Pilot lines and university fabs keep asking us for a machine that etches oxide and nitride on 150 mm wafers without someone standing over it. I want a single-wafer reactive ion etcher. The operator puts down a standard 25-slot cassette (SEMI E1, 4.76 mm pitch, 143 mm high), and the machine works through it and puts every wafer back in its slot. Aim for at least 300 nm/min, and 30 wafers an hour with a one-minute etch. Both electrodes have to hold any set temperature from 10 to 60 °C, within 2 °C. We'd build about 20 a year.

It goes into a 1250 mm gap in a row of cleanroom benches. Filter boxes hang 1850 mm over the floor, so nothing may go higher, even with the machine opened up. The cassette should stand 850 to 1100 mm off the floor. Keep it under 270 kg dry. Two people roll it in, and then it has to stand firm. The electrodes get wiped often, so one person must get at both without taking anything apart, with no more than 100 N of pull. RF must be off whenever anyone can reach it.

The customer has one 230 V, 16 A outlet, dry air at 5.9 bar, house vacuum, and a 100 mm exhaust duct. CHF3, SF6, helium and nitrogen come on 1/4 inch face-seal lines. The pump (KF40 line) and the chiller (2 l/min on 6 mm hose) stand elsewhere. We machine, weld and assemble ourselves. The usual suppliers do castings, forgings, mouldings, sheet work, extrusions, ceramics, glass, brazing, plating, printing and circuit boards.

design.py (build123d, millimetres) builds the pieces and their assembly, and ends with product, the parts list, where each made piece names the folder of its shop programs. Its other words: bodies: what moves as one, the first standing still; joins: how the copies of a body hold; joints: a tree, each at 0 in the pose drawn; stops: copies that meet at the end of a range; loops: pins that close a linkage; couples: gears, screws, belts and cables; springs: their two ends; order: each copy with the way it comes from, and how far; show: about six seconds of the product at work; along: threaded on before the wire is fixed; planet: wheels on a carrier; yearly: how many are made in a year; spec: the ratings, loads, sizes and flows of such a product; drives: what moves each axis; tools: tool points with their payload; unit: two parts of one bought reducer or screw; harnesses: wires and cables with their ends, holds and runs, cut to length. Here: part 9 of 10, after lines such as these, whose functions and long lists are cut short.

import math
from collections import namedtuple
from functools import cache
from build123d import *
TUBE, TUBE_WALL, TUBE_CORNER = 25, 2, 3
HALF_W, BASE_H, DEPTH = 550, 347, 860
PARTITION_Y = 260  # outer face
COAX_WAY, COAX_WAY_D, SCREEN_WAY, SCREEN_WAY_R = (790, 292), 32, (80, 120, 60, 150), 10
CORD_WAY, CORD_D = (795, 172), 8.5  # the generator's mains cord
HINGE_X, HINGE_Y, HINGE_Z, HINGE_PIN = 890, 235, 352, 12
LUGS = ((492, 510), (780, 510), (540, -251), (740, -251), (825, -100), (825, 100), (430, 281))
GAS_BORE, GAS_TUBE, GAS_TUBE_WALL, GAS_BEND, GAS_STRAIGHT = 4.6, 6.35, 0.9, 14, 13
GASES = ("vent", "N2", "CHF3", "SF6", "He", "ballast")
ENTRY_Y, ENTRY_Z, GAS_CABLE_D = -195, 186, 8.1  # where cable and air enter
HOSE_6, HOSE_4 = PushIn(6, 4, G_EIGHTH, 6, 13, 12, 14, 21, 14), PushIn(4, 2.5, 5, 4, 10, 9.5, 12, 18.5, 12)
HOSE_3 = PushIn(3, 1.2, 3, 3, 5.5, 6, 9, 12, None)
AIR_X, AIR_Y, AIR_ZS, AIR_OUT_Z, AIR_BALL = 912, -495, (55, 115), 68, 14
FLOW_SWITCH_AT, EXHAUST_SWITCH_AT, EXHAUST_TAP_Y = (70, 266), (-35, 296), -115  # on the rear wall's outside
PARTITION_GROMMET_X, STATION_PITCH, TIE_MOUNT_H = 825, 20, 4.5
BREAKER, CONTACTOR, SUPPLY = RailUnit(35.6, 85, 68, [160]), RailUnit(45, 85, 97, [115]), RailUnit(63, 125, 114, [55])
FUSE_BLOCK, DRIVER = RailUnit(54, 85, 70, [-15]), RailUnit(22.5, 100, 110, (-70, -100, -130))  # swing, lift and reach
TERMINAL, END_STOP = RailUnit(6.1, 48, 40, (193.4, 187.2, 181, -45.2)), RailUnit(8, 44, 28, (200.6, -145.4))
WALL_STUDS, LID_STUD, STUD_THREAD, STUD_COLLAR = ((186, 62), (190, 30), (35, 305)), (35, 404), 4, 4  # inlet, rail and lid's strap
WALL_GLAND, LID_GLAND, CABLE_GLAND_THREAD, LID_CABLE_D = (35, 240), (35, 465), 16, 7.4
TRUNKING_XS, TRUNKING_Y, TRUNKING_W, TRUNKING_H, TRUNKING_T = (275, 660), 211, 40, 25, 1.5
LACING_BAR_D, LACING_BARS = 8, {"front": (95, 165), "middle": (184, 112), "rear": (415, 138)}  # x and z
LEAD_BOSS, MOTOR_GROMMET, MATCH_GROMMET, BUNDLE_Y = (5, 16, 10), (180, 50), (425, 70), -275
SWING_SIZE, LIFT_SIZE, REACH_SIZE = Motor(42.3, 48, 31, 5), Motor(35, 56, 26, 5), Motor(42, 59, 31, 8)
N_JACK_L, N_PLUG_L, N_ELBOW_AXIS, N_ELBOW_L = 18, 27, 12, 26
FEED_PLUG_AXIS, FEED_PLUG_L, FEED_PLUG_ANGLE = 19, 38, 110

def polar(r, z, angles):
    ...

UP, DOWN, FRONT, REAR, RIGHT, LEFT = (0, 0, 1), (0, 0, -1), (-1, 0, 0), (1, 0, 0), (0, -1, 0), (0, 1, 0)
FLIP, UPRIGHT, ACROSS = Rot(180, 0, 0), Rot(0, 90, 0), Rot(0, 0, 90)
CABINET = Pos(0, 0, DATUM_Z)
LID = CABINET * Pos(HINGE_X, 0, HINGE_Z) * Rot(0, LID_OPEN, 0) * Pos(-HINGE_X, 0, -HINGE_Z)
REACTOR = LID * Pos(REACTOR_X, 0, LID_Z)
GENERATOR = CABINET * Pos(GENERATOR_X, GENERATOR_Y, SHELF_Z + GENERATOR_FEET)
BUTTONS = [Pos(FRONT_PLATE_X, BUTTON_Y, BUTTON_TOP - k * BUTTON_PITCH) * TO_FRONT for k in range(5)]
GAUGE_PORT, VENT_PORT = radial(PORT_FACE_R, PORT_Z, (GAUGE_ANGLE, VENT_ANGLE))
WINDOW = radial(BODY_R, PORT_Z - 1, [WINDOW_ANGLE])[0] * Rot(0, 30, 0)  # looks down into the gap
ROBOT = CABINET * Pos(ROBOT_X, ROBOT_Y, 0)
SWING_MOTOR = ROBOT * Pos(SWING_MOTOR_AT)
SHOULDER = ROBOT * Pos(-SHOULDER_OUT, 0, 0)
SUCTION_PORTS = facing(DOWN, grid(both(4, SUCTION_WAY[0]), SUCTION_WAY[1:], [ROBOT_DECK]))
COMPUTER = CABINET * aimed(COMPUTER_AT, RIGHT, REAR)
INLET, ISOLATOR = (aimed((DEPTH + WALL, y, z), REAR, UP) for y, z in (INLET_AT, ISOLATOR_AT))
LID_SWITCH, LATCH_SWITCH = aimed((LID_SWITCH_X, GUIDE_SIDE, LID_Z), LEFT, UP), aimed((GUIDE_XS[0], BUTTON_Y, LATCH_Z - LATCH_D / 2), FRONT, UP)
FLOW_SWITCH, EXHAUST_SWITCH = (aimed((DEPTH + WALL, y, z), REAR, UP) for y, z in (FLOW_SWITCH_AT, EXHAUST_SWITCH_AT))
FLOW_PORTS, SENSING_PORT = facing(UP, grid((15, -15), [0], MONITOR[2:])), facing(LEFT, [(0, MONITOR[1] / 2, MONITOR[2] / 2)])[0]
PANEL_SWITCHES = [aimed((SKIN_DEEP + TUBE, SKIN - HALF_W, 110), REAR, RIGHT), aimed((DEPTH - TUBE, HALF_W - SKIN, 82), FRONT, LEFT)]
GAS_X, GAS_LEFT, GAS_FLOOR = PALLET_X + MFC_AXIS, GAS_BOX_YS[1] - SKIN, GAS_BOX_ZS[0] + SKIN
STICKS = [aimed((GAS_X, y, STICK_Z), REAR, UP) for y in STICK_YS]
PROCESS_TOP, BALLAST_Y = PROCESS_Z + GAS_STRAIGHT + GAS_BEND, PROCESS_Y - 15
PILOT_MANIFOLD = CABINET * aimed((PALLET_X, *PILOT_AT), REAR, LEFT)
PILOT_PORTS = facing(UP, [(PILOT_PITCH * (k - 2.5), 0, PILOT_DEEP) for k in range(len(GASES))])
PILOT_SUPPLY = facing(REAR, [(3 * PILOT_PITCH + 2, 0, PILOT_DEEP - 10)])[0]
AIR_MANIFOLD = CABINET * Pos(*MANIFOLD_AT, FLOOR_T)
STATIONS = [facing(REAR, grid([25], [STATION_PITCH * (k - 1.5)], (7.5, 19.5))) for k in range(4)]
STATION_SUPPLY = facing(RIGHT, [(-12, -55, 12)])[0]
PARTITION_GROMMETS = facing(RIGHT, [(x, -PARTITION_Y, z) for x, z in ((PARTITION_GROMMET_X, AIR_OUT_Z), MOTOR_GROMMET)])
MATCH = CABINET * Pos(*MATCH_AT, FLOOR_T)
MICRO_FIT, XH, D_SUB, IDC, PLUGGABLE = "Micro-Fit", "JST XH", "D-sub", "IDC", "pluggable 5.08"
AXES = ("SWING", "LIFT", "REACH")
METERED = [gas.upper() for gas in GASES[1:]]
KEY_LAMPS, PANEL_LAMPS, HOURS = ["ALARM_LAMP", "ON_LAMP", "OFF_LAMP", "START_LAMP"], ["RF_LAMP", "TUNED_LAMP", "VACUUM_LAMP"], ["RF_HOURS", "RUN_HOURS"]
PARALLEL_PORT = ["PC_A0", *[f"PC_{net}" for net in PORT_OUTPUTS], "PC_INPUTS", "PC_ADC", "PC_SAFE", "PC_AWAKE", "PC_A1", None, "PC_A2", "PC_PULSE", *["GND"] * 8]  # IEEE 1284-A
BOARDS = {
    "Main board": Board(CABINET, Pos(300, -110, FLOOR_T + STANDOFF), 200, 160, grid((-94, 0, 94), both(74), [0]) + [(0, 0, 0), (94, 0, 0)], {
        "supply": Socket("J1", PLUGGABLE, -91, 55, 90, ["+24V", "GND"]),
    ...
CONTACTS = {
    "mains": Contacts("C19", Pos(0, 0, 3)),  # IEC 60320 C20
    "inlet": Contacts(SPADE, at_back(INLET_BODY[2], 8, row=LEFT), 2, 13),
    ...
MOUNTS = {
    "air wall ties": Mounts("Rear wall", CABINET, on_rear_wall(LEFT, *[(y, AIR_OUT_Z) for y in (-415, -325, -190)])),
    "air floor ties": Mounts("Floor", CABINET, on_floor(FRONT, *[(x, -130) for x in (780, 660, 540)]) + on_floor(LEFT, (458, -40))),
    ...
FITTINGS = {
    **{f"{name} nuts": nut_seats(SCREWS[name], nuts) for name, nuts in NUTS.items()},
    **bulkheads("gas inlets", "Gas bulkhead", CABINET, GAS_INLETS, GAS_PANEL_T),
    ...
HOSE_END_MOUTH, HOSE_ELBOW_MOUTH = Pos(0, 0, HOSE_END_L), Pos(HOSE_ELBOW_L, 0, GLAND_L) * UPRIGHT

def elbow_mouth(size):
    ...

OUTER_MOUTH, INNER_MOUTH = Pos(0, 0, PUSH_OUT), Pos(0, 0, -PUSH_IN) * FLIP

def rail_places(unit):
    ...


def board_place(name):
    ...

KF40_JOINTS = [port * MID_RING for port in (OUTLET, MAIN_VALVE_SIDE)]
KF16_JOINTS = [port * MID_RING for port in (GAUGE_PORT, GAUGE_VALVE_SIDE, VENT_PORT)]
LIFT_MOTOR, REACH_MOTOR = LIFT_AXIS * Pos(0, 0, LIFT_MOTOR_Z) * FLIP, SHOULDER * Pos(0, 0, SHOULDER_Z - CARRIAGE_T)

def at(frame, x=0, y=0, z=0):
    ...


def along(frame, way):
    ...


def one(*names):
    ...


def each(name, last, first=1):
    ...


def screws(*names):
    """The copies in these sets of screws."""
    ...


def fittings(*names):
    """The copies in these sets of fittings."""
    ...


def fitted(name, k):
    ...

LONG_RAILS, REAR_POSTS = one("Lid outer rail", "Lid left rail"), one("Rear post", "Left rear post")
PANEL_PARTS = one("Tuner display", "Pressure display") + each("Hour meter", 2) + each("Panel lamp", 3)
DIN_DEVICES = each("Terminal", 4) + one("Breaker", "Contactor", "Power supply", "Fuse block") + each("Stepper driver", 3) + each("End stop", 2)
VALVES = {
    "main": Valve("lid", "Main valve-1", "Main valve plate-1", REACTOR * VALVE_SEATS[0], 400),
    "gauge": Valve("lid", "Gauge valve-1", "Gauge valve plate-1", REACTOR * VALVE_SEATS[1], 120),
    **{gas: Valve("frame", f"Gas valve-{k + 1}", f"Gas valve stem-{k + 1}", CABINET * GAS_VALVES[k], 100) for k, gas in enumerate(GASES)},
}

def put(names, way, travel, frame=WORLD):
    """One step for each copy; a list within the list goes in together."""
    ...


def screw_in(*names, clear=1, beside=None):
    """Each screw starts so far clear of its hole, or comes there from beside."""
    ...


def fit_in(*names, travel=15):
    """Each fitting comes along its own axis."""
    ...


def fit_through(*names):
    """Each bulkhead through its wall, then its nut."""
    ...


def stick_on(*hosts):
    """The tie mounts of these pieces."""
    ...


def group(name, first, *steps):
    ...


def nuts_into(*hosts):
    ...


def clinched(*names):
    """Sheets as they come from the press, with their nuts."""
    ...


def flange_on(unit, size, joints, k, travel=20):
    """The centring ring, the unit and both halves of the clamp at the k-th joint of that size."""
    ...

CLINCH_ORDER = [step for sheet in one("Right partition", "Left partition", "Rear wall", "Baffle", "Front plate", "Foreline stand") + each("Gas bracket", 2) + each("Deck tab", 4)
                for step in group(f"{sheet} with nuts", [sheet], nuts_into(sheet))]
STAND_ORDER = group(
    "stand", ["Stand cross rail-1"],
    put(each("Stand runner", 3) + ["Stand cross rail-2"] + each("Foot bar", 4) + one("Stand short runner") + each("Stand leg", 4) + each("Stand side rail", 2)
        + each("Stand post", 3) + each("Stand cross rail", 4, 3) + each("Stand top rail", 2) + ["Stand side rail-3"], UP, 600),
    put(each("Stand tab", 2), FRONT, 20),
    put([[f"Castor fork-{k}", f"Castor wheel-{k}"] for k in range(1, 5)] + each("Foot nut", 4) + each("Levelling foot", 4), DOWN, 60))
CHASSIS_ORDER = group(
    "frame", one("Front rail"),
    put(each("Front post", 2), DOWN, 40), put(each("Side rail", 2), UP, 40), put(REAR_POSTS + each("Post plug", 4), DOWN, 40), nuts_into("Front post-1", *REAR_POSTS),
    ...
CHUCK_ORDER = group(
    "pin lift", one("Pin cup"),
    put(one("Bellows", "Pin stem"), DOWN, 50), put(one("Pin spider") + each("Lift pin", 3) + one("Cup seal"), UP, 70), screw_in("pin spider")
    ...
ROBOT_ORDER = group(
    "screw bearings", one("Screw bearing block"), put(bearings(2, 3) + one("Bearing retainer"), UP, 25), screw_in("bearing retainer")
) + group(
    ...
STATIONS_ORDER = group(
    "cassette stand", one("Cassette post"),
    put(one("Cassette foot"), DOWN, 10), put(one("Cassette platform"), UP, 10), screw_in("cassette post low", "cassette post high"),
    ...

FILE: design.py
LID_ORDER = group(
    "brazed electrode", one("Upper electrode"), put(one("Gas baffle", "Water plate", "Closing ring"), DOWN, 40, LID)
) + group(
    "showerhead", one("Showerhead"), put(each("Dowel", 2) + one("Plenum seal"), UP, 20, LID)
) + group(
    "electrode", ["@brazed electrode"], put(one("Exhaust ring"), DOWN, 50, LID)
) + group(
    "foreline", one("Foreline"), put(["Foreline flange-1"], FRONT, 20, LID), put(["Foreline flange-2"], REAR, 20, LID), fit_in("bleed nipple")
) + group(
    "bleed tube", one("Bleed tube"), fit_in("bleed inlet gland", "bleed outlet gland")
) + group(
    "exhaust cover", one("Exhaust cover"), put(one("Outlet stub"), LEFT, 130)
) + group(
    "reactor", one("Chamber body"),
    put(one("Water jacket"), UP, 30, LID), put(["Port stub-1"], UP, 40, REACTOR * GAUGE_PORT), put(["Port stub-2"], UP, 40, REACTOR * VENT_PORT),
    put(one("Window seal", "Window", "Window washer", "Window retainer"), UP, 50, REACTOR * WINDOW),
    put(["Body seal-2", "@electrode"], UP, 70, LID), put(["@showerhead"], DOWN, 40, LID), screw_in("showerhead"),
    put(["Body seal-3", "@exhaust cover"], UP, 70, LID), screw_in("exhaust cover"), fit_in("gas connector", "jacket water")
) + group(
    "instruments", one("Instrument panel"), put(each("Toggle", 3), REAR, 30, LID), put(each("Toggle nut", 3) + PANEL_PARTS, FRONT, 80, LID), stick_on("Instrument panel")
) + group(
    "hood", one("Hood"), nuts_into("Hood-1"), put(one("Left hood front", "Right hood front", "Cassette cover"), FRONT, 120, LID)
) + group(
    "stiffener", one("Wing stiffener"), put(one("Wing cheek"), RIGHT, 10, LID)
) + group(
    "lid", one("Lid rear rail"),
    put(LONG_RAILS + each("Lid nose rail", 2) + one("Right wing rail", "Left wing rail", "Wing infill") + each("Lid lug", len(LUGS)), UP, 40, LID),
    nuts_into("Lid rear rail-1", "Right wing rail-1"), put(["Lid plate-1", "@stiffener"], DOWN, 30, LID), screw_in("lid plate", "wing stiffener", "wing cheek"),
    put(one("Strut bracket", "Latch keeper", "Bay wall"), DOWN, 260, LID), screw_in("strut bracket", "keeper", "bay wall"),
    put(["@reactor"], UP, 40, LID), put(one("Body seal", "Insulator ring", "Clamp ring"), DOWN, 60, LID), screw_in("clamp ring"),
    put(clinched("Foreline stand-1"), UP, 200, LID), screw_in("foreline stand"), stick_on("Foreline stand"),
    flange_on("Atmosphere switch-1", "KF16", KF16_JOINTS, 3), flange_on(one("Gauge valve", "Gauge valve plate"), "KF16", KF16_JOINTS, 1), flange_on("Manometer-1", "KF16", KF16_JOINTS, 2, 120),
    flange_on(one("Main valve", "Main valve plate"), "KF40", KF40_JOINTS, 1), flange_on("@foreline", "KF40", KF40_JOINTS, 2, 7),
    put(one("Foreline clamp"), UP, 60, LID), screw_in("foreline clamp"),
    fit_in("electrode water", "reactor gaskets"), put(one("Gas union"), REAR, 15, LID), put(["@bleed tube"], RIGHT, 15), put(one("Service panel"), REAR, 40, LID), screw_in("service panel"),
    fit_in("lid gaskets"), put(fittings("lid gas nuts"), RIGHT, 50), fit_in("lid gas", travel=40), fit_through("lid water", "lid air", "lid gland"),
    stick_on("Lid plate"), put(each("Board standoff", 18, 15) + one("Panel board"), UP, 10, LID), screw_in("panel board"), fit_in("vacuum valve air"), fit_through("lid stud"),
    put(["@instruments"], UP, 220, LID), screw_in("instrument panel"), put(["@hood"], UP, 220, LID), screw_in("hood", clear=TUBE),
    put(one("Hood back"), REAR, 50, LID), screw_in("hood back low", "hood back high"),
    put(each("Hinge arm", 2), DOWN, 40, LID), screw_in("hinge arms"), put(each("Hinge bush", 2), LEFT, 15), put(each("Hinge bush", 4, 3), RIGHT, 15))

COVERS_ORDER = group(
    "screen", one("Screen bezel"),
    nuts_into("Screen bezel-1"), put(one("Right screen cheek"), RIGHT, 30), put(one("Left screen cheek"), LEFT, 30),
    put(["Screen gasket-1", one("Touch screen", "Screen glass")], REAR, 140), screw_in("screen sides"), put(each("Screen knob", 2) + each("Screen key", 2), RIGHT, 15)
) + group(
    "deck", one("Deck"),
    nuts_into("Deck-1"), put(clinched(*each("Deck tab", 4)), DOWN, 60), put(one("Deck grommet"), UP, 10),
    put(["@screen"], UP, 20), screw_in("screen feet"), put(one("Screen back"), REAR, 30), screw_in("screen back", "screen back foot")
) + group(
    "rear wall", clinched("Rear wall-1"), put(one("Flow switch", "Exhaust switch"), REAR, 20), screw_in("monitors"), fit_in("switch water")
) + group(
    "side panel", one("Side panel"), put(one("Panel hook"), RIGHT, 20)
) + group(
    "right panel", ["Side panel-2"], put(["Panel hook-2"], LEFT, 20)
) + group(
    "right skin", ["Bay skin-1"], put(each("Long stud", 4), REAR, 30)
) + group(
    "left skin", ["Bay skin-2"], put(each("Long stud", 8, 5), REAR, 30)
) + group(
    "front", one("Middle skin"),
    put(each("Short stud", 4) + clinched("Front plate-1"), REAR, 30), screw_in("middle skin"),
    put([list(pair) for pair in zip(each("Push button", 4) + one("Stop button"), ["Yellow lens-1", "White lens-1", "Red lens-1", "White lens-2", "Stop button head-1"])], FRONT, 30),
    put(each("Button contacts", 4) + one("Stop contacts"), REAR, 60))

CONTROLLER_ORDER = [step for k in range(len(METERED))
                    for step in group(f"controller {k + 1}", [f"Flow controller-{k + 1}"], put([f"Controller foot-{k + 1}"], FRONT, 10), screw_in("flow controllers")[2 * k:2 * k + 2])]

GAS_ORDER = CONTROLLER_ORDER + group(
    "restrictor", one("Vent restrictor"), fit_in("restrictor nipples")
) + group(
    "gas train", one("Gas manifold"),
    put(one("Manifold plug"), RIGHT, 10), fit_in("manifold nipples"), put(one("Ballast tube"), LEFT, 10), put(one("Process tube"), UP, 10), fit_in("outlet glands"),
    put(fittings("valve gaskets"), DOWN, 15),
    put([[VALVES[gas].case, VALVES[gas].stem] for gas in GASES], DOWN, 15), fit_in("controller gaskets"), put(["@restrictor"] + [f"@controller {k + 1}" for k in range(len(METERED))], DOWN, 15),
    put(fittings("filter gaskets") + each("Gas filter", len(GASES)), DOWN, 15), put(one("Gas pallet"), FRONT, 20), screw_in("gas manifold"),
    put(one("Pilot manifold"), REAR, 30), screw_in("pilot manifold"), fit_in("gas valve air", "inlet gaskets", "outlet gaskets")
) + group(
    "gas panel", one("Gas panel"),
    nuts_into("Gas panel-1"), put(one("Duct stub", "Gas duct"), FRONT, 60), stick_on("Gas panel"), put(["@gas train"], REAR, 50), screw_in("gas pallet", "controller feet"),
    put(fittings("gas inlets nuts", "gas outlets nuts"), REAR, 40), fit_in("gas inlets", "gas outlets", travel=40),
    put(each("Long standoff", 8) + one("Gas board"), REAR, 10), screw_in("gas board"), fit_through("box gland", "exhaust tap", "box air"))

ORDER = [
    *CLINCH_ORDER, *STAND_ORDER, *CHASSIS_ORDER, *CHUCK_ORDER, *ROBOT_ORDER, *STATIONS_ORDER, *LID_ORDER, *COVERS_ORDER, *GAS_ORDER,
    {"put": one("Floor")}, *stick_on("Floor"), *put(one("Drip tray"), UP, 20), *screw_in("drip tray"), *fit_in("cord gland", "drain", travel=20),
    *put(clinched("Right partition-1", "Left partition-1"), UP, 350), *screw_in("partitions"), *put(each("Grommet", 3, 2), RIGHT, 10), *put(["Grommet-4"], LEFT, 10),
    *stick_on("Right partition", "Left partition"), *fit_in("ribbon clips"), *put(one("Trunking"), UP, 30), *screw_in("trunking", clear=TRUNKING_H),
    *put(["@chuck lift", "@chuck", "@robot", "@cassette stand", "@aligner", "@frame"], UP, 550), *screw_in("chuck cylinder", "robot base", "cassette foot", "board shelf", "posts", clear=20),
    *put(each("Board standoff", 8) + one("Main board"), UP, 10), *screw_in("main board"),
    *put(["@stand"], DOWN, 20), *screw_in("floor", clear=TUBE),
    *put(one("Din rail", "Computer", "Valve manifold", "Matching network", "Spring foot") + each("Panel clip", 2), UP, 100),
    *screw_in("din rail", "computer", "manifold", "match", "spring foot", "panel clips", clear=20), *put(DIN_DEVICES[:4], UP, 350), *put(DIN_DEVICES[4:], UP, 350),
    *put(each("Lacing bar", 2), UP, 250), *screw_in("front bar", "middle bar"),
    *fit_in("match plug", "input plug"),
    *put(one("Latch guide"), UP, 130), *put(each("Hinge block", 2), REAR, 40), *screw_in("latch guide"), *screw_in("hinge blocks", clear=30),
    *put(["@rear wall", "Grommet-1", "Grommet-5", "Exhaust collar-1"] + each("Corner block", 2) + each("Hinge fork", 2), REAR, 20),
    *screw_in("rear wall", "wall at posts", "exhaust collar", "corner blocks", "hinge forks"),
    *put(clinched("Baffle-1"), UP, 100), *screw_in("baffle"),
    *put(one("Baffle plate"), UP, 70), *screw_in("baffle plate"),
    *put(clinched(*each("Gas bracket", 2)), REAR, 50), *screw_in("gas brackets"),
    *put(["@air inlet"], REAR, 20), *screw_in("air block"), *fit_in("cabinet air"), *fit_through("wall studs"), *stick_on("Rear wall"),
    *put(["Panel switch-1"], REAR, 20), *put(["Panel switch-2"], FRONT, 20), *screw_in("panel switches"),
    *put(one("Mains inlet", "Isolator handle"), REAR, 60), *screw_in("inlet"), {"put": one("Isolator"), "path": [[-90, 0, 0], [0, 0, 220]]},
    *fit_through("wall gland", "chiller water", "wall water", "vacuum inlet", "wall air"),
    {"put": one("Trunking lid"), "path": [[0, 0, 15], [117, 0, 0], [0, 0, 320]]}, *put(one("Edge guard"), UP, 30), *screw_in("edge guard"),
    {"put": ["Lacing bar-3"], "path": [[0, 0, 60], [60, 0, 0], [0, 0, 200]]}, *screw_in("rear bar"),
    *put(["@front", "@right skin", "@left skin"], FRONT, 70), *screw_in("front plate", clear=30, beside=[40, 0, 0]),
    *screw_in("skins at posts", "skins at partitions", clear=24), *put(["@prop"], UP, 100), *screw_in("prop track"),
    *put(["Latch washer-1", "@latch rod"], FRONT, 500), {"put": one("Latch pin"), "path": [[0, 0, -45], [0, 60, 0], [0, 0, 100]]},
    *put(one("Lid switch"), LEFT, 20), {"put": one("Latch switch"), "path": [[0, 0, -10], [0, 60, 0], [0, 0, 100]]}, *screw_in("limit switches", beside=[0, 60, 0]),
    *put(one("Breaker hatch"), LEFT, 10), *screw_in("breaker hatch"),
    *put(["@deck"], UP, 70), *screw_in("deck", clear=5),
    *put([one("Gas spring tube", "Gas spring rod")], UP, 300), *put(["Shoulder screw-3"], LEFT, 40),
    {"put": ["@gas panel"], "path": [[0, -14, 0], [120, 0, 0]]}, *screw_in("gas panel"), *put(one("Gas cover"), REAR, 160), *screw_in("gas cover top", "gas cover bottom"),
    *put(["@lid"], UP, 300), *put(["Hinge pin-1"], RIGHT, 55), *put(["Hinge pin-2"], LEFT, 55), *screw_in("hinge pins"), *put(each("Shoulder screw", 2), LEFT, 22),
    *fit_in("box hose gaskets", "box hose ends", "lid hose gaskets", "lid hose ends", "inlet caps"), *put(one("Port cap"), REAR, 15, LID),
    {"put": ["@side panel"], "path": [[0, 0, 7], [0, 30, 0]]}, *screw_in("side panel")[2:], *put(one("Rating plate"), FRONT, 10),
    *put([one("Generator", "Generator fascia", "Generator blue key", "Generator red key", "Generator display", "Generator small display")], REAR, 900), *fit_in("generator plug"),
    *put(["@loaded cassette"], UP, 100), *put(one("Wafer"), UP, 5),
    {"put": ["@right panel"], "path": [[0, 0, 7], [0, -30, 0]]}, *screw_in("side panel")[:2],
]

# ---------------------------------------------------------------- hoses
GAS_HOSE, WATER_HOSE = {"kind": "braided stainless hose 1/4", "d": 10}, {"kind": "PA12 hose 6x4", "d": HOSE_6.d}
AIR_HOSE, PILOT_HOSE = {"kind": "PU hose 6x4", "d": HOSE_6.d}, {"kind": "PU hose 4x2.5", "d": HOSE_4.d}
LARGE_MOUTH, SMALL_MOUTH = elbow_mouth(HOSE_6), elbow_mouth(HOSE_4)
Tie = namedtuple("Tie", "mounts k aside", defaults=(0, 0))


def socket(copy, mouth):
    return {"on": copy, "by": "fitting", "at": at(mouth), "out": along(mouth, UP)}


def port(name, k, mouth):
    return socket(fittings(name)[k], fitted(name, k) * mouth)


def station(number, k):
    return socket("Valve manifold-1", AIR_MANIFOLD * STATIONS[number][k])


def gland(name, k):
    return {"by": fittings(name)[k], "at": at(fitted(name, k), z=12), "along": along(fitted(name, k), UP)}


def tied(tie, d):
    """The hold of a bundle of this diameter on a mount."""
    mount = fitted(tie.mounts, tie.k)
    return {"tie": fittings(tie.mounts)[tie.k], "at": at(mount, 0, tie.aside, TIE_MOUNT_H + d / 2), "along": along(mount, REAR)}


def row_of_ties(mounts, first, last, aside=0):
    """Ties in a straight row, with the free lengths between them."""
    way, places = [Tie(mounts, first, aside)], MOUNTS[mounts].places
    for k in range(first, last):
        way += [round((places[k + 1].position - places[k].position).length) + 1, Tie(mounts, k + 1, aside)]
    return way


def laced(bar, y, d, angle, slant=0):
    """A tie round a lacing bar. The bundle touches it at this angle from its top toward the rear, and crosses it at this slant from square."""
    x, z = LACING_BARS[bar]
    place = CABINET * Pos(x, y, z) * Rot(0, angle, 0) * Pos(0, 0, (LACING_BAR_D + d) / 2 + 0.1) * Rot(0, 0, slant)
    return {"tie": f"Lacing bar-{list(LACING_BARS).index(bar) + 1}", "at": at(place), "along": along(place, REAR)}


def hose(name, kind, frame, start, *way, after=None):
    """The way lists free lengths, points in the frame and holds, and ends with the far socket."""
    *way, end = way
    holds, run = {}, ["from"]
    for item in way:
        if isinstance(item, (Tie, dict)):
            run.append(f"hold {len(holds) + 1}")
            holds[run[-1]] = tied(item, kind["d"]) if isinstance(item, Tie) else item
        else:
            run.append(at(frame, *item) if isinstance(item, tuple) else item)
    return {"name": name, **({"after": after} if after else {}), "ends": {"from": start, "to": end}, "holds": holds, "runs": [run + ["to"]],
            "cables": [{**kind, "from": "from", "to": "to"}]}


def last_joined(end):
    """An end or a tie in the cabinet, of a line that comes with the chuck or the robot."""
    return {**end, "after": IN_CABINET}


def hinge_loop(name, kind, ports, k, length):
    """A U from the rear wall up to the lid, square to the hinge."""
    low = FITTINGS[f"wall {ports}"].places[k].position
    return hose(name, kind, CABINET, port(f"wall {ports}", k, OUTER_MOUTH), length, (HINGE_X + 40 + HINGE_Z - low.Z, low.Y, 315), port(f"lid {ports}", k, OUTER_MOUTH))


def valve_feed(name, k, aside, first, last, *bow):
    """The two run side by side along the floor and up the rear wall."""
    return hose(name, PILOT_HOSE, CABINET, station(2 + k, 0), first, *row_of_ties("feed floor ties", 0, 2, aside), 92, Tie("feed wall ties", 0, aside), 130,
                Tie("feed wall ties", 1, aside), last, *bow, port("wall air", k, INNER_MOUTH), after=IN_CABINET)


IN_CABINET, IN_LID, IN_GAS_BOX, IN_CHUCK = fittings("wall air nuts")[-1], fittings("lid stud nuts")[0], fittings("box air nuts")[0], screws("strap foot")[0]
IN_ROBOT, LANE, HOSE_LANE, PAIRED = fittings("sensor ties")[-1], 3, 0, 2.2
ON_PROCESS_TUBE = {"tie": "Process tube-1", "at": at(CABINET, GAS_X + (GAS_TUBE + HOSE_4.d) / 2 + 0.1, -240, PROCESS_TOP), "along": list(RIGHT)}
CHUCK_WATER = [port("chuck water", k, Pos(0, 0, HOSE_6.reach)) for k in (0, 1)]
HOSES = [
    hose("Process gas", GAS_HOSE, CABINET, port("box hose ends", 0, HOSE_ELBOW_MOUTH), 440, (1090, 0, 240), port("lid hose ends", 0, HOSE_END_MOUTH)),
    hose("Ballast gas", GAS_HOSE, CABINET, port("box hose ends", 1, HOSE_ELBOW_MOUTH), 580, (1150, 0, 240), port("lid hose ends", 1, HOSE_END_MOUTH)),

    # One chiller, 2 l/min of inhibited glycol and water, through chuck, body jacket, water plate and flow switch in turn.
    hose("Water to chuck", WATER_HOSE, CABINET, last_joined(port("chiller water", 0, INNER_MOUTH)), 290, (715, 46, 65), gland("water glands", 0), 90, CHUCK_WATER[0], after=IN_CHUCK),
    hose("Water from chuck", WATER_HOSE, CABINET, last_joined(port("wall water", 0, INNER_MOUTH)), 475, (798, 110, 250), (780, 100, 110), (710, 80, 70), gland("water glands", 1), 90, CHUCK_WATER[1], after=IN_CHUCK),
    hinge_loop("Water to lid", WATER_HOSE, "water", 0, 250),
    hose("Water to jacket", WATER_HOSE, LID, port("lid water", 0, INNER_MOUTH), 90, (795, 106, 411), port("jacket water", 0, LARGE_MOUTH), after=IN_LID),
    hose("Water to electrode", WATER_HOSE, REACTOR, port("jacket water", 1, LARGE_MOUTH), 160, *polar(160, 78, [235]), port("electrode water", 0, LARGE_MOUTH), after=IN_LID),
    hose("Water from electrode", WATER_HOSE, LID, port("electrode water", 1, LARGE_MOUTH), 205, (755, 112, 443), port("lid water", 1, INNER_MOUTH), after=IN_LID),
    hose("Water from lid", WATER_HOSE, CABINET, port("switch water", 0, Pos(0, 0, HOSE_6.reach)), 290, (1012, FLOW_SWITCH_AT[0], 320), port("lid water", 1, OUTER_MOUTH)),
    hose("Exhaust sensing", PILOT_HOSE, CABINET, socket("Exhaust switch-1", CABINET * EXHAUST_SWITCH * SENSING_PORT), 92, port("exhaust tap", 0, OUTER_MOUTH), after="@gas panel"),

    # Dry air at 5.9 bar.
    hose("Air supply", AIR_HOSE, CABINET, port("cabinet air", 0, LARGE_MOUTH), 60, *row_of_ties("air wall ties", 0, 1), 144, (PARTITION_GROMMET_X + 8, -PARTITION_Y, AIR_OUT_Z),
         Tie("air wall ties", 2), 120, *row_of_ties("air floor ties", 0, 2), 138, Tie("air floor ties", 3), 96, socket("Valve manifold-1", AIR_MANIFOLD * STATION_SUPPLY), after=IN_CABINET),
    hose("Pins up", PILOT_HOSE, CABINET, last_joined(station(0, 0)), 260, (570, 50, 50), gland("air glands", 0), 125, (595, 33, 220), port("pin air", 0, SMALL_MOUTH), after=IN_CHUCK),
    hose("Pins down", PILOT_HOSE, CABINET, last_joined(station(0, 1)), 250, (580, 68, 65), gland("air glands", 1), 130, (602, 45, 238), port("pin air", 1, SMALL_MOUTH), after=IN_CHUCK),
    hose("Chuck up", AIR_HOSE, CABINET, station(1, 0), 150, port("chuck air", 0, LARGE_MOUTH), after=IN_CABINET),
    hose("Chuck down", AIR_HOSE, CABINET, station(1, 1), 170, port("chuck air", 1, LARGE_MOUTH), after=IN_CABINET),
    valve_feed("Main valve feed", 0, -PAIRED, 99, 135, (822, 160, 252)),
    valve_feed("Gauge valve feed", 1, PAIRED, 96, 150, (822, 165, 282)),
    hinge_loop("Main valve loop", PILOT_HOSE, "air", 0, 315),
    hinge_loop("Gauge valve loop", PILOT_HOSE, "air", 1, 250),
    hose("Main valve air", PILOT_HOSE, LID, port("lid air", 0, INNER_MOUTH), 105, Tie("foreline tie", 0, PAIRED), 148, *row_of_ties("lid ties", 0, 1, -PAIRED), 140,
         port("vacuum valve air", 0, SMALL_MOUTH), after=IN_LID),
    hose("Gauge valve air", PILOT_HOSE, LID, port("lid air", 1, INNER_MOUTH), 96, Tie("foreline tie", 0, -PAIRED), 142, *row_of_ties("lid ties", 0, 2, PAIRED), 100,
         port("vacuum valve air", 1, SMALL_MOUTH), after=IN_LID),
    hose("Gas box air", PILOT_HOSE, CABINET, port("pilot air", 0, Pos(0, 0, HOSE_4.reach)), 88, *row_of_ties("box air ties", 0, 1), 125, port("box air", 0, OUTER_MOUTH), after="@gas panel"),
    hose("Pilot supply", PILOT_HOSE, CABINET, port("box air", 0, INNER_MOUTH), 110, (978, ENTRY_Y, 98), *row_of_ties("box ties", 0, 1), 149, (972, -202, 352), ON_PROCESS_TUBE, 93,
         socket("Pilot manifold-1", PILOT_MANIFOLD * PILOT_SUPPLY), after=IN_GAS_BOX),
    *[hose(f"Pilot for {gas}", PILOT_HOSE, CABINET, socket("Pilot manifold-1", PILOT_MANIFOLD * PILOT_PORTS[k]), length, port("gas valve air", k, SMALL_MOUTH), after=IN_GAS_BOX)
      for k, (gas, length) in enumerate(zip(GASES, (125, 115, 110, 115, 125, 150)))],
]

# ---------------------------------------------------------------- wiring

def unit_end(copy, frame, name, **more):
    by, place, count, pitch = CONTACTS[name]
    return {"on": copy, "by": by, "at": at(frame * place), "out": along(frame * place, UP), "row": along(frame * place, REAR), **({"pitch": pitch} if count > 1 else {}), **more}


def rail_end(piece, unit, name, k=0, **more):
    return unit_end(f"{piece}-{k + 1}", rail_places(unit)[k], name, **more)


def driver_end(k, name, **more):
    return rail_end("Stepper driver", DRIVER, name, k, keyed="coding pins", **more)


def motor_leads(copy, frame, size, out):
    """The leads leave the side of the motor's outlet that looks that way."""
    middle = Vector(size.side / 2 + LEAD_BOSS[0] / 2, 0, LEAD_BOSS[2] / 2 - size.length)
    return {"on": copy, "by": "lead", "at": at(frame, *(middle + Vector(*[way * side / 2 for way, side in zip(out, LEAD_BOSS)]))), "out": along(frame, out),
            "row": along(frame, UP if out[1] else LEFT), "pitch": 1.5}


def led(frame, *points):
    return [at(frame, *point) for point in points]


def shared_tie(name, k, lane):
    """Up to three bundles lie side by side on one mount."""
    return tied(Tie(name, k, LANE * (lane - 1)), LANE)


def motor_harness(axis, lane, motor, size, amps, rise, way, ties, more=()):
    """From the driver along the floor into the robot's base, and on by its own way; the plug goes on after threading."""
    holds = {"bar": last_joined(laced("middle", -140 - 4 * lane, LANE, 90, -35)), **{f"floor {k + 1}": last_joined(shared_tie("motor ties", k, lane)) for k in range(4)},
             "base": shared_tie("base ties", 0, lane), **ties}
    driver = driver_end(lane, "driver motor", fitted_in_place=True)
    cores = [(net, colour, amps) for net, colour in (("A+", "black"), ("A-", "green"), ("B+", "red"), ("B-", "blue"))] + list(more)
    run = ["driver", rise, at(CABINET, 150, DRIVER.ys[lane] - 10, 168), "bar", 130, "floor 4", 140, at(CABINET * PARTITION_GROMMETS[1]), "floor 3", 136, "floor 2", 136,
           "floor 1", 128, *led(ROBOT, (-85, 125, 18), (-52, 107, 18)), "base", *way, "motor"]
    return {"name": f"{axis} motor", "after": IN_ROBOT, "ends": {"driver": last_joined(driver), "motor": motor}, "holds": holds,
            "runs": [{"via": run, "cover": "twisted"}],
            "wires": [[f"{axis} {net}", f"driver.{k + 1}", f"motor.{k + 1}", f"{size} PTFE flex {colour}", load] for k, (net, colour, load) in enumerate(cores)]}


def up_the_column(lane, count):
    return {f"column {k + 1}": shared_tie("column ties", k, lane) for k in range(count)}


THROUGH_TURNTABLE = [*led(ROBOT, (22, 70, 20), (6, 20, 18), (0, 0, 36), (0, 0, 140), (10, -22, 160)), "column 1"]  # twists along the swing axis
MOTOR_HARNESSES = [
    motor_harness("Swing", 0, motor_leads("Swing motor-1", SWING_MOTOR * FLIP, SWING_SIZE, RIGHT), "AWG24", 1.7, 150,
                  [86, "side", 115, "roof", 115, *led(ROBOT, (122, -12, 60), (132, -28, 76))], {"side": shared_tie("base ties", 1, 0), "roof": shared_tie("roof ties", 0, 1)}),
    motor_harness("Lift", 1, motor_leads("Lift motor-1", LIFT_MOTOR, LIFT_SIZE, RIGHT), "AWG26", 1, 140,
                  [330, *THROUGH_TURNTABLE, 136, "column 2", 136, "column 3", 70], up_the_column(1, 3), (("brake+", "orange", 0.2), ("brake-", "white", 0.2))),
    motor_harness("Reach", 2, motor_leads("Reach motor-1", REACH_MOTOR, REACH_SIZE, REAR), "AWG26", 1, 135,
                  [340, *THROUGH_TURNTABLE, 175, *led(ROBOT, (42, -32, 215), (35, -8, 165))], up_the_column(2, 1)),
]


SUCTION_HOSE, SUCTION_MOUTH = {"kind": "PU hose 3x2", "d": HOSE_3.d}, elbow_mouth(HOSE_3)
SUCTION_HOSES = [  # the house's vacuum, 400 mbar below the room
    hose("Suction supply", PILOT_HOSE, ROBOT, last_joined(port("vacuum inlet", 0, INNER_MOUTH)), 130, (143, -84, 22), Tie("vacuum ties", 0), 149, Tie("vacuum ties", 1), 55,
         socket("Suction valve-1", ROBOT * SUCTION_PORTS[1]), after=IN_ROBOT),
    hose("Suction to carriage", SUCTION_HOSE, ROBOT, socket("Suction valve-1", ROBOT * SUCTION_PORTS[0]), 365, (-70, -82, 26), (-18, -20, 17), (-3, -3, 38), (-3, -3, 140), (7, -24, 162),
         shared_tie("column ties", 0, HOSE_LANE), 136, shared_tie("column ties", 1, HOSE_LANE), 185, (-2, -36, 363), (-18, -30, 335), port("carriage inlet", 0, Pos(0, 0, HOSE_3.reach)), after=IN_ROBOT),
    hose("Suction to arm", SUCTION_HOSE, SHOULDER, port("carriage outlet", 0, SUCTION_MOUTH), 150, *polar(50, 214, [100]), *polar(70, 212, [117]), *polar(89, 209, [92]),
         port("arm inlet", 0, SUCTION_MOUTH), after=fittings("arm inlet")[0]),  # rolls round the shoulder in a U
]


def coax_end(name, on, mouth):
    place = fitted(name, 0) * mouth
    return {"on": on, "drawn": fittings(name)[0], "by": "mould", "at": at(place), "out": along(place, UP)}


FEED_MOUTH = Pos(FEED_PLUG_L, 0, FEED_PLUG_AXIS) * UPRIGHT
CHUCK_COAX = {  # behind the match it carries up to 14 A at 1.5 kV; its bow takes the chuck's stroke
    "name": "RF to chuck",
    "after": fittings("match plug")[0],
    "ends": {"match": coax_end("match plug", "Matching network-1", FEED_MOUTH), "chuck": coax_end("chuck plug", "RF jack-1", FEED_MOUTH)},
    "runs": [["match", 322, *led(CABINET, (540, 260, 119)), "chuck"]],
    "cables": [{"kind": "RG393 coax", "d": 9.9, "from": "match", "to": "chuck"}],
}


# ---------------------------------------------------------------- mains, supplies and signals
DIN_47100 = ("white brown green yellow grey pink blue red black violet grey-pink red-blue white-green brown-green white-yellow yellow-brown "
             "white-grey grey-brown white-pink pink-brown white-blue brown-blue white-red brown-red").split()
IN_FRONT, UNDER_DECK, BOX_ON, PANEL_ON, LID_ON = (screws(name)[-1] for name in ("front plate", "deck", "gas panel", "instrument panel", "hinge pins"))


def loom(name, after, frame, d, ends, *runs, wires=(), cables=()):
    """Each run lists ends by name, ties, other holds, free lengths and points in the frame; runs branch at a hold that they share.

    d is the bundle's diameter. A run with words of its own is a dict.
    """
    holds = {}

    def node(item):
        if isinstance(item, Tie):
            closed_later = after in (IN_LID, IN_ROBOT, IN_CHUCK) and MOUNTS[item.mounts].frame is CABINET
            item = {**tied(item, d), **({"after": LID_ON if after == IN_LID else IN_CABINET} if closed_later else {})}
        if isinstance(item, dict):
            key = next((key for key, hold in holds.items() if hold == item), f"hold {len(holds) + 1}")
            holds[key] = item
            return key
        return at(frame, *item) if isinstance(item, tuple) else item

    runs = [{**run, "via": [*map(node, run["via"])]} if isinstance(run, dict) else [*map(node, run)] for run in runs]
    words = {"name": name, "after": after, "ends": ends, "holds": holds, "runs": runs, "wires": list(wires), "cables": list(cables)}
    return {word: value for word, value in words.items() if value}


def breakout(frame, point, way):
    return {"at": at(frame, *point), "along": along(frame, way)}


def board_end(name, label, **more):
    socket = BOARDS[f"{name} board"].sockets[label]
    if socket.kind == D_SUB:  # these lie at the edge and face out
        more["out"] = along(board_place(f"{name} board") * Rot(0, 0, socket.turn), RIGHT)
    return {"board": f"{name} board-1", "ref": socket.ref, **more}


def nets_at(end):
    """The nets of a board's socket, as its copper joins them."""
    board = BOARDS[end["board"][:-2]]
    return next(["GND" if net in board.grounded else net for net in socket.nets] for socket in board.sockets.values() if socket.ref == end["ref"])


def is_supply(net):
    return net[0] == "+" or net == "GND"


def colour_of(net, signal="white"):
    return "red" if net[0] == "+" else "black" if net == "GND" else signal


def pin_to_pin(cores, start, end):
    """Single wires between like pins; a core is its net, its wire and its amps."""
    return [[net, f"{start}.{k}", f"{end}.{k}", *wire] for k, (net, *wire) in enumerate(cores, 1)]


def link(name, after, d, start, end, cores, *way, **words):
    return loom(name, after, CABINET, d, {"from": start, "to": end}, {"via": ["from", *way, "to"], **words}, wires=pin_to_pin(cores, "from", "to"))


def cable(name, after, kind, d, start, end, *way, frame=CABINET, **words):
    return loom(name, after, frame, d, {"from": start, "to": end}, ["from", *way, "to"], cables=[{"kind": kind, "d": d, "from": "from", "to": "to", **words}])


def control_cable(name, after, d, amps, start, end, *way, frame=CABINET, kind="screened cable", pins=None):
    """A core for each net of the board's socket that it starts from, to the like pin unless others are listed."""
    nets = nets_at(start)
    far = nets_at(end) if "board" in end else nets
    cores = [[net if net == far[k] else f"{net}>{far[k]}", str(k + 1), str(pins[k] if pins else k + 1), DIN_47100[k], amps if is_supply(far[k]) else 0.02]
             for k, net in enumerate(nets) if net]
    return cable(name, after, f"{len(cores)}x0.14 {kind}", d, start, end, *way, frame=frame, cores=cores)


def board_wires(start, size, pins, signal="white"):
    """A wire from each used pin of a board's socket to the listed pin."""
    used = [(k, net) for k, net in enumerate(nets_at(start), 1) if net]
    return [[net, f"board.{k}", pin, f"{size} {colour_of(net, signal)}", 0.05] for (k, net), pin in zip(used, pins)]


def pins_of(count, *ends):
    return [f"{end}.{k + 1}" for end in ends for k in range(count)]


def stud_end(name, k):
    place = fitted(name, k)
    return {"on": fittings(name)[k], "by": f"ring M{STUD_THREAD}", "at": at(place, z=STUD_COLLAR), "out": along(place, REAR), "row": along(place, UP)}


def fitting_end(name, k, contacts):
    return unit_end(fittings(name)[k], fitted(name, k), contacts)


def line_and_neutral(stage, size, amps):
    return [(f"L{stage}", f"{size} mm2 brown", amps), (f"N{stage}", f"{size} mm2 blue", amps)]


def supply_pair(net, size, amps):
    return [(net, f"{size} mm2 red", amps), ("GND", f"{size} mm2 black", amps)]


def supply_lead(load, after, amps, end, *way):
    cores = [[f"+24V_{load.upper()}", "1", "1", "red", amps], ["GND", "2", "2", "black", amps]]
    return cable(f"Supply to {load}", after, "2x0.5 cable", 4.8, rail_end("Fuse block", FUSE_BLOCK, f"fuses {load}"), end, *way, cores=cores)


def through_trunking(aside):
    return {"via": row_of_ties("mains ties", 0, 1, aside), "in": "Trunking-1"}


def computer_end(name):
    return unit_end("Computer-1", COMPUTER, f"computer {name}")


def screen_end(name):
    return unit_end("Touch screen-1", CABINET, f"screen {name}")


def generator_end(name):
    return unit_end("Generator-1", GENERATOR, f"generator {name}", after="Generator-1")


EARTH_WIRE, FEED_LANE, CORD_LANE = "2.5 mm2 green-yellow", 4.5, -4.5
RAIL_FORK, CORD_END = breakout(CABINET, (36, 139, 45), RIGHT), {"by": "strip", **breakout(CABINET, (220, TRUNKING_Y + CORD_LANE, 20.75), REAR)}
MAINS = [
    link("Inlet to isolator", IN_CABINET, 6, unit_end("Mains inlet-1", CABINET * INLET, "inlet"), unit_end("Isolator-1", CABINET * ISOLATOR, "isolator in"), line_and_neutral(0, 2.5, 11),
         120, cover="sleeve"),
    link("Inlet earth", IN_CABINET, 4, unit_end("Mains inlet-1", CABINET * INLET, "inlet earth"), stud_end("wall studs", 0), [("PE", EARTH_WIRE)], 120, (790, 200, 76), (832, 188, 96)),
    loom("Mains to rail", IN_CABINET, CABINET, 7.6,
         {"isolator": unit_end("Isolator-1", CABINET * ISOLATOR, "isolator out"), "stud": stud_end("wall studs", 1),
          "breaker": rail_end("Breaker", BREAKER, "breaker in"), "earth": rail_end("Terminal", TERMINAL, "terminal rear")},
         through_trunking(FEED_LANE), {"via": [Tie("mains ties", 1, FEED_LANE), 130, Tie("riser ties", 0), 118, "isolator"], "cover": "sleeve"},
         [*row_of_ties("mains ties", 1, 2, FEED_LANE), 95, (830, 222, 26), "stud"],
         ["breaker", 120, (195, 190, 42), Tie("mains ties", 0, FEED_LANE)], ["earth", 120, (190, 212, 24), Tie("mains ties", 0, FEED_LANE)],
         wires=pin_to_pin(line_and_neutral(1, 2.5, 11), "isolator", "breaker") + [["PE", "stud.1", "earth.1", EARTH_WIRE]]),
    loom("Mains on rail", IN_CABINET, CABINET, 8,  # twin ferrules at the breaker
         {"breaker": rail_end("Breaker", BREAKER, "breaker out"), "earth": rail_end("Terminal", TERMINAL, "terminal front", 1),
          "contactor": rail_end("Contactor", CONTACTOR, "contactor in"), "supply": rail_end("Power supply", SUPPLY, "supply in")},
         ["breaker", 37, RAIL_FORK], ["earth", 75, RAIL_FORK], [RAIL_FORK, 39, "contactor"], [RAIL_FORK, 110, (24, 80, 72), "supply"],
         wires=pin_to_pin(line_and_neutral(2, 2.5, 9), "breaker", "contactor") + pin_to_pin(line_and_neutral(2, 1.5, 1.3), "breaker", "supply") + [["PE", "earth.1", "supply.3", "1.5 mm2 green-yellow"]]),
    loom("Mains to generator", IN_CABINET, CABINET, CORD_D,
         {"contactor": rail_end("Contactor", CONTACTOR, "contactor out"), "earth": rail_end("Terminal", TERMINAL, "terminal rear", 2), "strip": CORD_END, "generator": generator_end("mains")},
         ["contactor", 130, (190, 160, 28), "strip"], ["earth", 135, "strip"], ["strip", 30, Tie("mains ties", 0, CORD_LANE)], through_trunking(CORD_LANE),
         [Tie("mains ties", 1, CORD_LANE), 220, (725, 205, 58), (780, 178, 52), gland("cord gland", 0), 150, (790, 140, -50), *row_of_ties("under ties", 2, 3),
          560, (778, -70, -80), (745, -88, -380), "generator"],
         wires=pin_to_pin(line_and_neutral(3, 2.5, 9), "contactor", "strip") + [["PE", "earth.1", "strip.3", EARTH_WIRE]],
         cables=[{"kind": "3x2.5 cable", "d": CORD_D, "from": "strip", "to": "generator", "cores": [["L3", "1", "1", "brown", 9], ["N3", "2", "2", "blue", 9], ["PE", "3", "3", "green-yellow"]]}]),
    link("Lid earth", None, 4.5, stud_end("wall studs", 2), stud_end("lid stud", 0), [("PE", "2.5 mm2 flex green-yellow")], 95, (895, LID_STUD[0], 350)),
    cable("RF to match", None, "RG400 coax", 4.95, coax_end("input plug", "Matching network-1", Pos(N_ELBOW_L, 0, N_ELBOW_AXIS) * UPRIGHT), coax_end("generator plug", "Generator-1", Pos(0, 0, N_PLUG_L)),
          148, Tie("riser ties", 1), 325, (*COAX_WAY, 6), (778, 240, -48), Tie("under ties", 0), 145, Tie("under ties", 1), 465, (745, -85, -70), (705, -110, -300)),
]

SUPPLIES = [
    link("Supply to fuses", IN_CABINET, 5, rail_end("Power supply", SUPPLY, "supply out"), rail_end("Fuse block", FUSE_BLOCK, "fuses in"), supply_pair("+24V_SUPPLY", 1.5, 8.5), 80),
    link("Supply earth", "Terminal-4", 3, rail_end("Fuse block", FUSE_BLOCK, "fuses earth", after="Fuse block-1"), rail_end("Terminal", TERMINAL, "terminal front", 3), [("GND>PE", "1.5 mm2 green-yellow")], 59),
    link("Supply to board", IN_CABINET, 5, rail_end("Fuse block", FUSE_BLOCK, "fuses board"), board_end("Main", "supply"), supply_pair("+24V", 1.5, 6), 85, (196, -45, 72)),
    supply_lead("computer", IN_CABINET, 1.7, {**computer_end("supply"), "keyed": "label"}, 122, (116, 12, 162), laced("front", 60, 4.8, 60, 90), 91, laced("front", 150, 4.8, 60, 90), 119),
    supply_lead("screen", UNDER_DECK, 0.8, {**screen_end("supply"), "keyed": "label"}, 305),
    cable("Picture", UNDER_DECK, "HDMI cable", 5.5, computer_end("picture"), screen_end("picture"), 205, (108, 190, 270)),
    cable("Touch", UNDER_DECK, "USB cable", 4, computer_end("touch"), screen_end("touch"), 255, (98, 170, 255)),
    cable("Parallel port", IN_CABINET, "25x0.14 screened cable", 8.2, board_end("Main", "computer"), computer_end("parallel"),
          150, laced("middle", 95, 8.2, 215, 25), 138, laced("front", 165, 8.2, 180, 90), 98,
          cores=[[net, str(k), str(k), DIN_47100[k % len(DIN_47100)]] for k, net in enumerate(PARALLEL_PORT, 1) if net]),
    *[link(f"{axis.title()} driver", IN_CABINET, 5, board_end("Main", axis, keyed="each lead reaches only its own driver"), driver_end(k, "driver control"),
           [(net, f"AWG22 {colour_of(net)}", 1.1 if is_supply(net) else 0.02) for net in nets_at(board_end("Main", axis))], 60) for k, axis in enumerate(AXES)],
]

# The on button closes the contactor, which then holds itself through the off and stop buttons; the stop button's second contact cuts the drives.
BUTTON_NAMES = ("reset", "on", "off", "start", "stop")
BUTTON_WIRES = [  # twin ferrules where two meet
    ("+24V_KEYS", "board.3", "start.1", "off.1", "reset.1"), ("LATCH_1", "off.2", "stop.1"), ("LATCH_2", "stop.2", "on.1", "contactor.3"),
    ("POWER_ON", "contactor.4", "on.2", "contactor.1", "board.4"), ("GND", "board.7", "contactor.2"), ("RESET_KEY", "reset.2", "board.5"), ("START_KEY", "start.2", "board.6"),
    ("+24V_KEYS", "board.8", "start.3", "off.3", "on.3", "reset.3"), *[(lamp, f"{name}.4", f"board.{k}") for k, (lamp, name) in enumerate(zip(KEY_LAMPS, BUTTON_NAMES), 9)]]
BUTTON_TIES, CHAIN_TIES = [Tie("button ties", k) for k in range(3)], [laced("rear", y, 3, 0, 90) for y in (-95, 15, 130)]
CHAIN_WIRES = (("CHAIN_1", "board.1", "lid.1"), ("LID_SHUT", "lid.2", "latch.1"), ("LATCHED", "latch.2", "flow.1"), ("COOLED", "flow.2", "exhaust.1"),
               ("EXHAUSTED", "exhaust.2", "panel.1"), ("CHAIN_2", "panel.2", "board.2"))
INTERLOCKS = [
    loom("Buttons", IN_FRONT, CABINET, 7,
         {"board": board_end("Main", "buttons"), "contactor": rail_end("Contactor", CONTACTOR, "contactor coil"),
          **{name: unit_end(copy, CABINET * place, "button") for name, copy, place in zip(BUTTON_NAMES, each("Button contacts", 4) + one("Stop contacts"), BUTTONS)}},
         {"via": ["board", 140, (222, -215, 92), BUTTON_TIES[0], 85, *row_of_ties("button ties", 1, 2)], "cover": "ties"},
         [BUTTON_TIES[2], 110, "reset"], [BUTTON_TIES[2], 75, "on"], [BUTTON_TIES[1], 70, "off"], [BUTTON_TIES[0], 120, "start"], [BUTTON_TIES[0], 115, "stop"],
         {"via": [BUTTON_TIES[0], 92, Tie("button ties", 3), 128, (45, -205, 26), *row_of_ties("coil ties", 0, 2), 125, (40, 90, 40), (44, 108, 68), "contactor"], "cover": "ties"},
         wires=[[net, a, b, f"AWG24 {colour_of(net)}", 0.3] for net, *pins in BUTTON_WIRES for a, b in zip(pins, pins[1:])]
               + [["+24V_DRIVE", "board.1", "stop.3", "AWG20 red", 3.1], ["+24V_RUN", "stop.4", "board.2", "AWG20 orange", 3.1]]),
    loom("Interlock chain", screws("limit switches")[-1], CABINET, 3,
         {"board": board_end("Main", "interlock"), "panel": unit_end("Panel switch-2", CABINET * PANEL_SWITCHES[1], "switch"),
          "lid": unit_end("Lid switch-1", CABINET * LID_SWITCH, "limit switch"), "latch": unit_end("Latch switch-1", CABINET * LATCH_SWITCH, "limit switch"),
          "flow": unit_end("Flow switch-1", CABINET * FLOW_SWITCH, "monitor"), "exhaust": unit_end("Exhaust switch-1", CABINET * EXHAUST_SWITCH, "monitor")},
         ["board", 155, CHAIN_TIES[1], 120, CHAIN_TIES[2], 255, (425, 215, 80), (430, PARTITION_Y, 72), (455, 280, 64), *row_of_ties("interlock ties", 0, 2), 90,
          *row_of_ties("interlock ties", 3, 4), 145, (810, 296, 284), *row_of_ties("wall ties", 0, 1), 145, Tie("wall ties", 2), 150, (790, 504, 100), "panel"],
         [CHAIN_TIES[1], 135, CHAIN_TIES[0], 195, Tie("latch tie"), 125, "lid"], [Tie("latch tie"), 90, "latch"],
         [CHAIN_TIES[1], 240, (450, -50, 90), *row_of_ties("generator ties", 0, 2, 4.5), 170, *row_of_ties("monitor ties", 0, 1), 170, (815, 20, 272), "flow"],
         [Tie("monitor ties", 1), 125, "exhaust"],
         wires=[[net, a, b, "AWG22 red", 0.05] for net, a, b in CHAIN_WIRES]),
    link("Right panel", IN_CABINET, 3, unit_end("Panel switch-1", CABINET * PANEL_SWITCHES[0], "switch"), board_end("Interface", "panel"), [(net, "AWG22 white", 0.05) for net in ("CHAIN_2", "CHAIN_3")],
         140, *row_of_ties("right panel ties", 0, 1), 92, Tie("right panel ties", 2), 129, Tie("motor ties", 2, 6), 136, Tie("motor ties", 1, 6), 103, *row_of_ties("bay ties", 2, 4, 4.5),
         92, Tie("bay ties", 5), 148, (728, -272, 170), (717, -257, 205)),
]

LID_LANE, GAS_LANE = -4, 4
CONTROLS = [
    control_cable("Match control", IN_CABINET, 6.7, 0.65, board_end("Main", "match"), unit_end("Matching network-1", MATCH, "match", fitted_in_place=True),
                  66, Tie("match ties", 0), 415, (400, 185, 62), (421, PARTITION_Y, 69), (430, 360, 32), Tie("match ties", 1), 64),
    control_cable("Valves", IN_CABINET, 4.4, 0.2, board_end("Main", "valves"), unit_end("Valve manifold-1", AIR_MANIFOLD, "valves"), 128, (378, -10, 60), Tie("valves tie"), 68, kind="cable"),
    control_cable("Generator control", IN_CABINET, 5.6, 0.02, board_end("Main", "generator"), generator_end("control"),
                  112, (470, -66, 32), *row_of_ties("generator ties", 0, 2), 250, (785, -68, 26), (818, -72, -5), (820, -120, -36), Tie("under ties", 4), 495,
                  (810, -270, -80), (720, -215, -300)),
    control_cable("Gas box", BOX_ON, 8.1, 0.45, board_end("Main", "gas"), board_end("Gas", "gas", fitted_in_place=True),
                  130, laced("rear", -165, 8.1, -30, -30), 122, *row_of_ties("hanging ties", 0, 2, GAS_LANE), 180, (DEPTH, ENTRY_Y, ENTRY_Z), gland("box gland", 0), 265, (1052, -205, 128)),
    *[control_cable(f"{gas} controller", IN_GAS_BOX, 5.1, 0.17, board_end("Gas", gas.upper(), keyed="each lead reaches only its own controller"),
                    unit_end(f"Flow controller-{k}", CABINET * STICKS[k], "flow controller"), 90, pins=(7, 4, 3, 8, 2, 9)) for k, gas in enumerate(GASES[1:], 1)],
    control_cable("Pilots", IN_GAS_BOX, 4.6, 0.12, board_end("Gas", "pilots"), unit_end("Pilot manifold-1", PILOT_MANIFOLD, "pilots"),
                  135, (1012, -490, 60), (975, -508, 76), *row_of_ties("pilot ties", 0, 2), 90, kind="cable"),
    control_cable("Lid", IN_LID, LID_CABLE_D, 0.3, board_end("Main", "lid", after=LID_ON, fitted_in_place=True), board_end("Panel", "lid"),
                  140, {**laced("rear", -145, LID_CABLE_D, -30, -30), "after": LID_ON}, 127, *row_of_ties("hanging ties", 0, 2, LID_LANE),
                  340, (812, -130, 165), (795, -10, 228), {**gland("wall gland", 0), "after": LID_ON},
                  315, (1005, LID_GLAND[0], 320), gland("lid gland", 0), 335, *led(LID, (805, -15, 460), (790, -135, 392)), *row_of_ties("lid cable ties", 0, 1), 250,
                  at(LID, 548, -182, 456), kind="screened flex cable"),
]

PANEL_PLUG, PANEL_FORK, PANEL_TIE = board_end("Panel", "panel"), breakout(LID, (468, -176, 408), UP), Tie("panel tie")
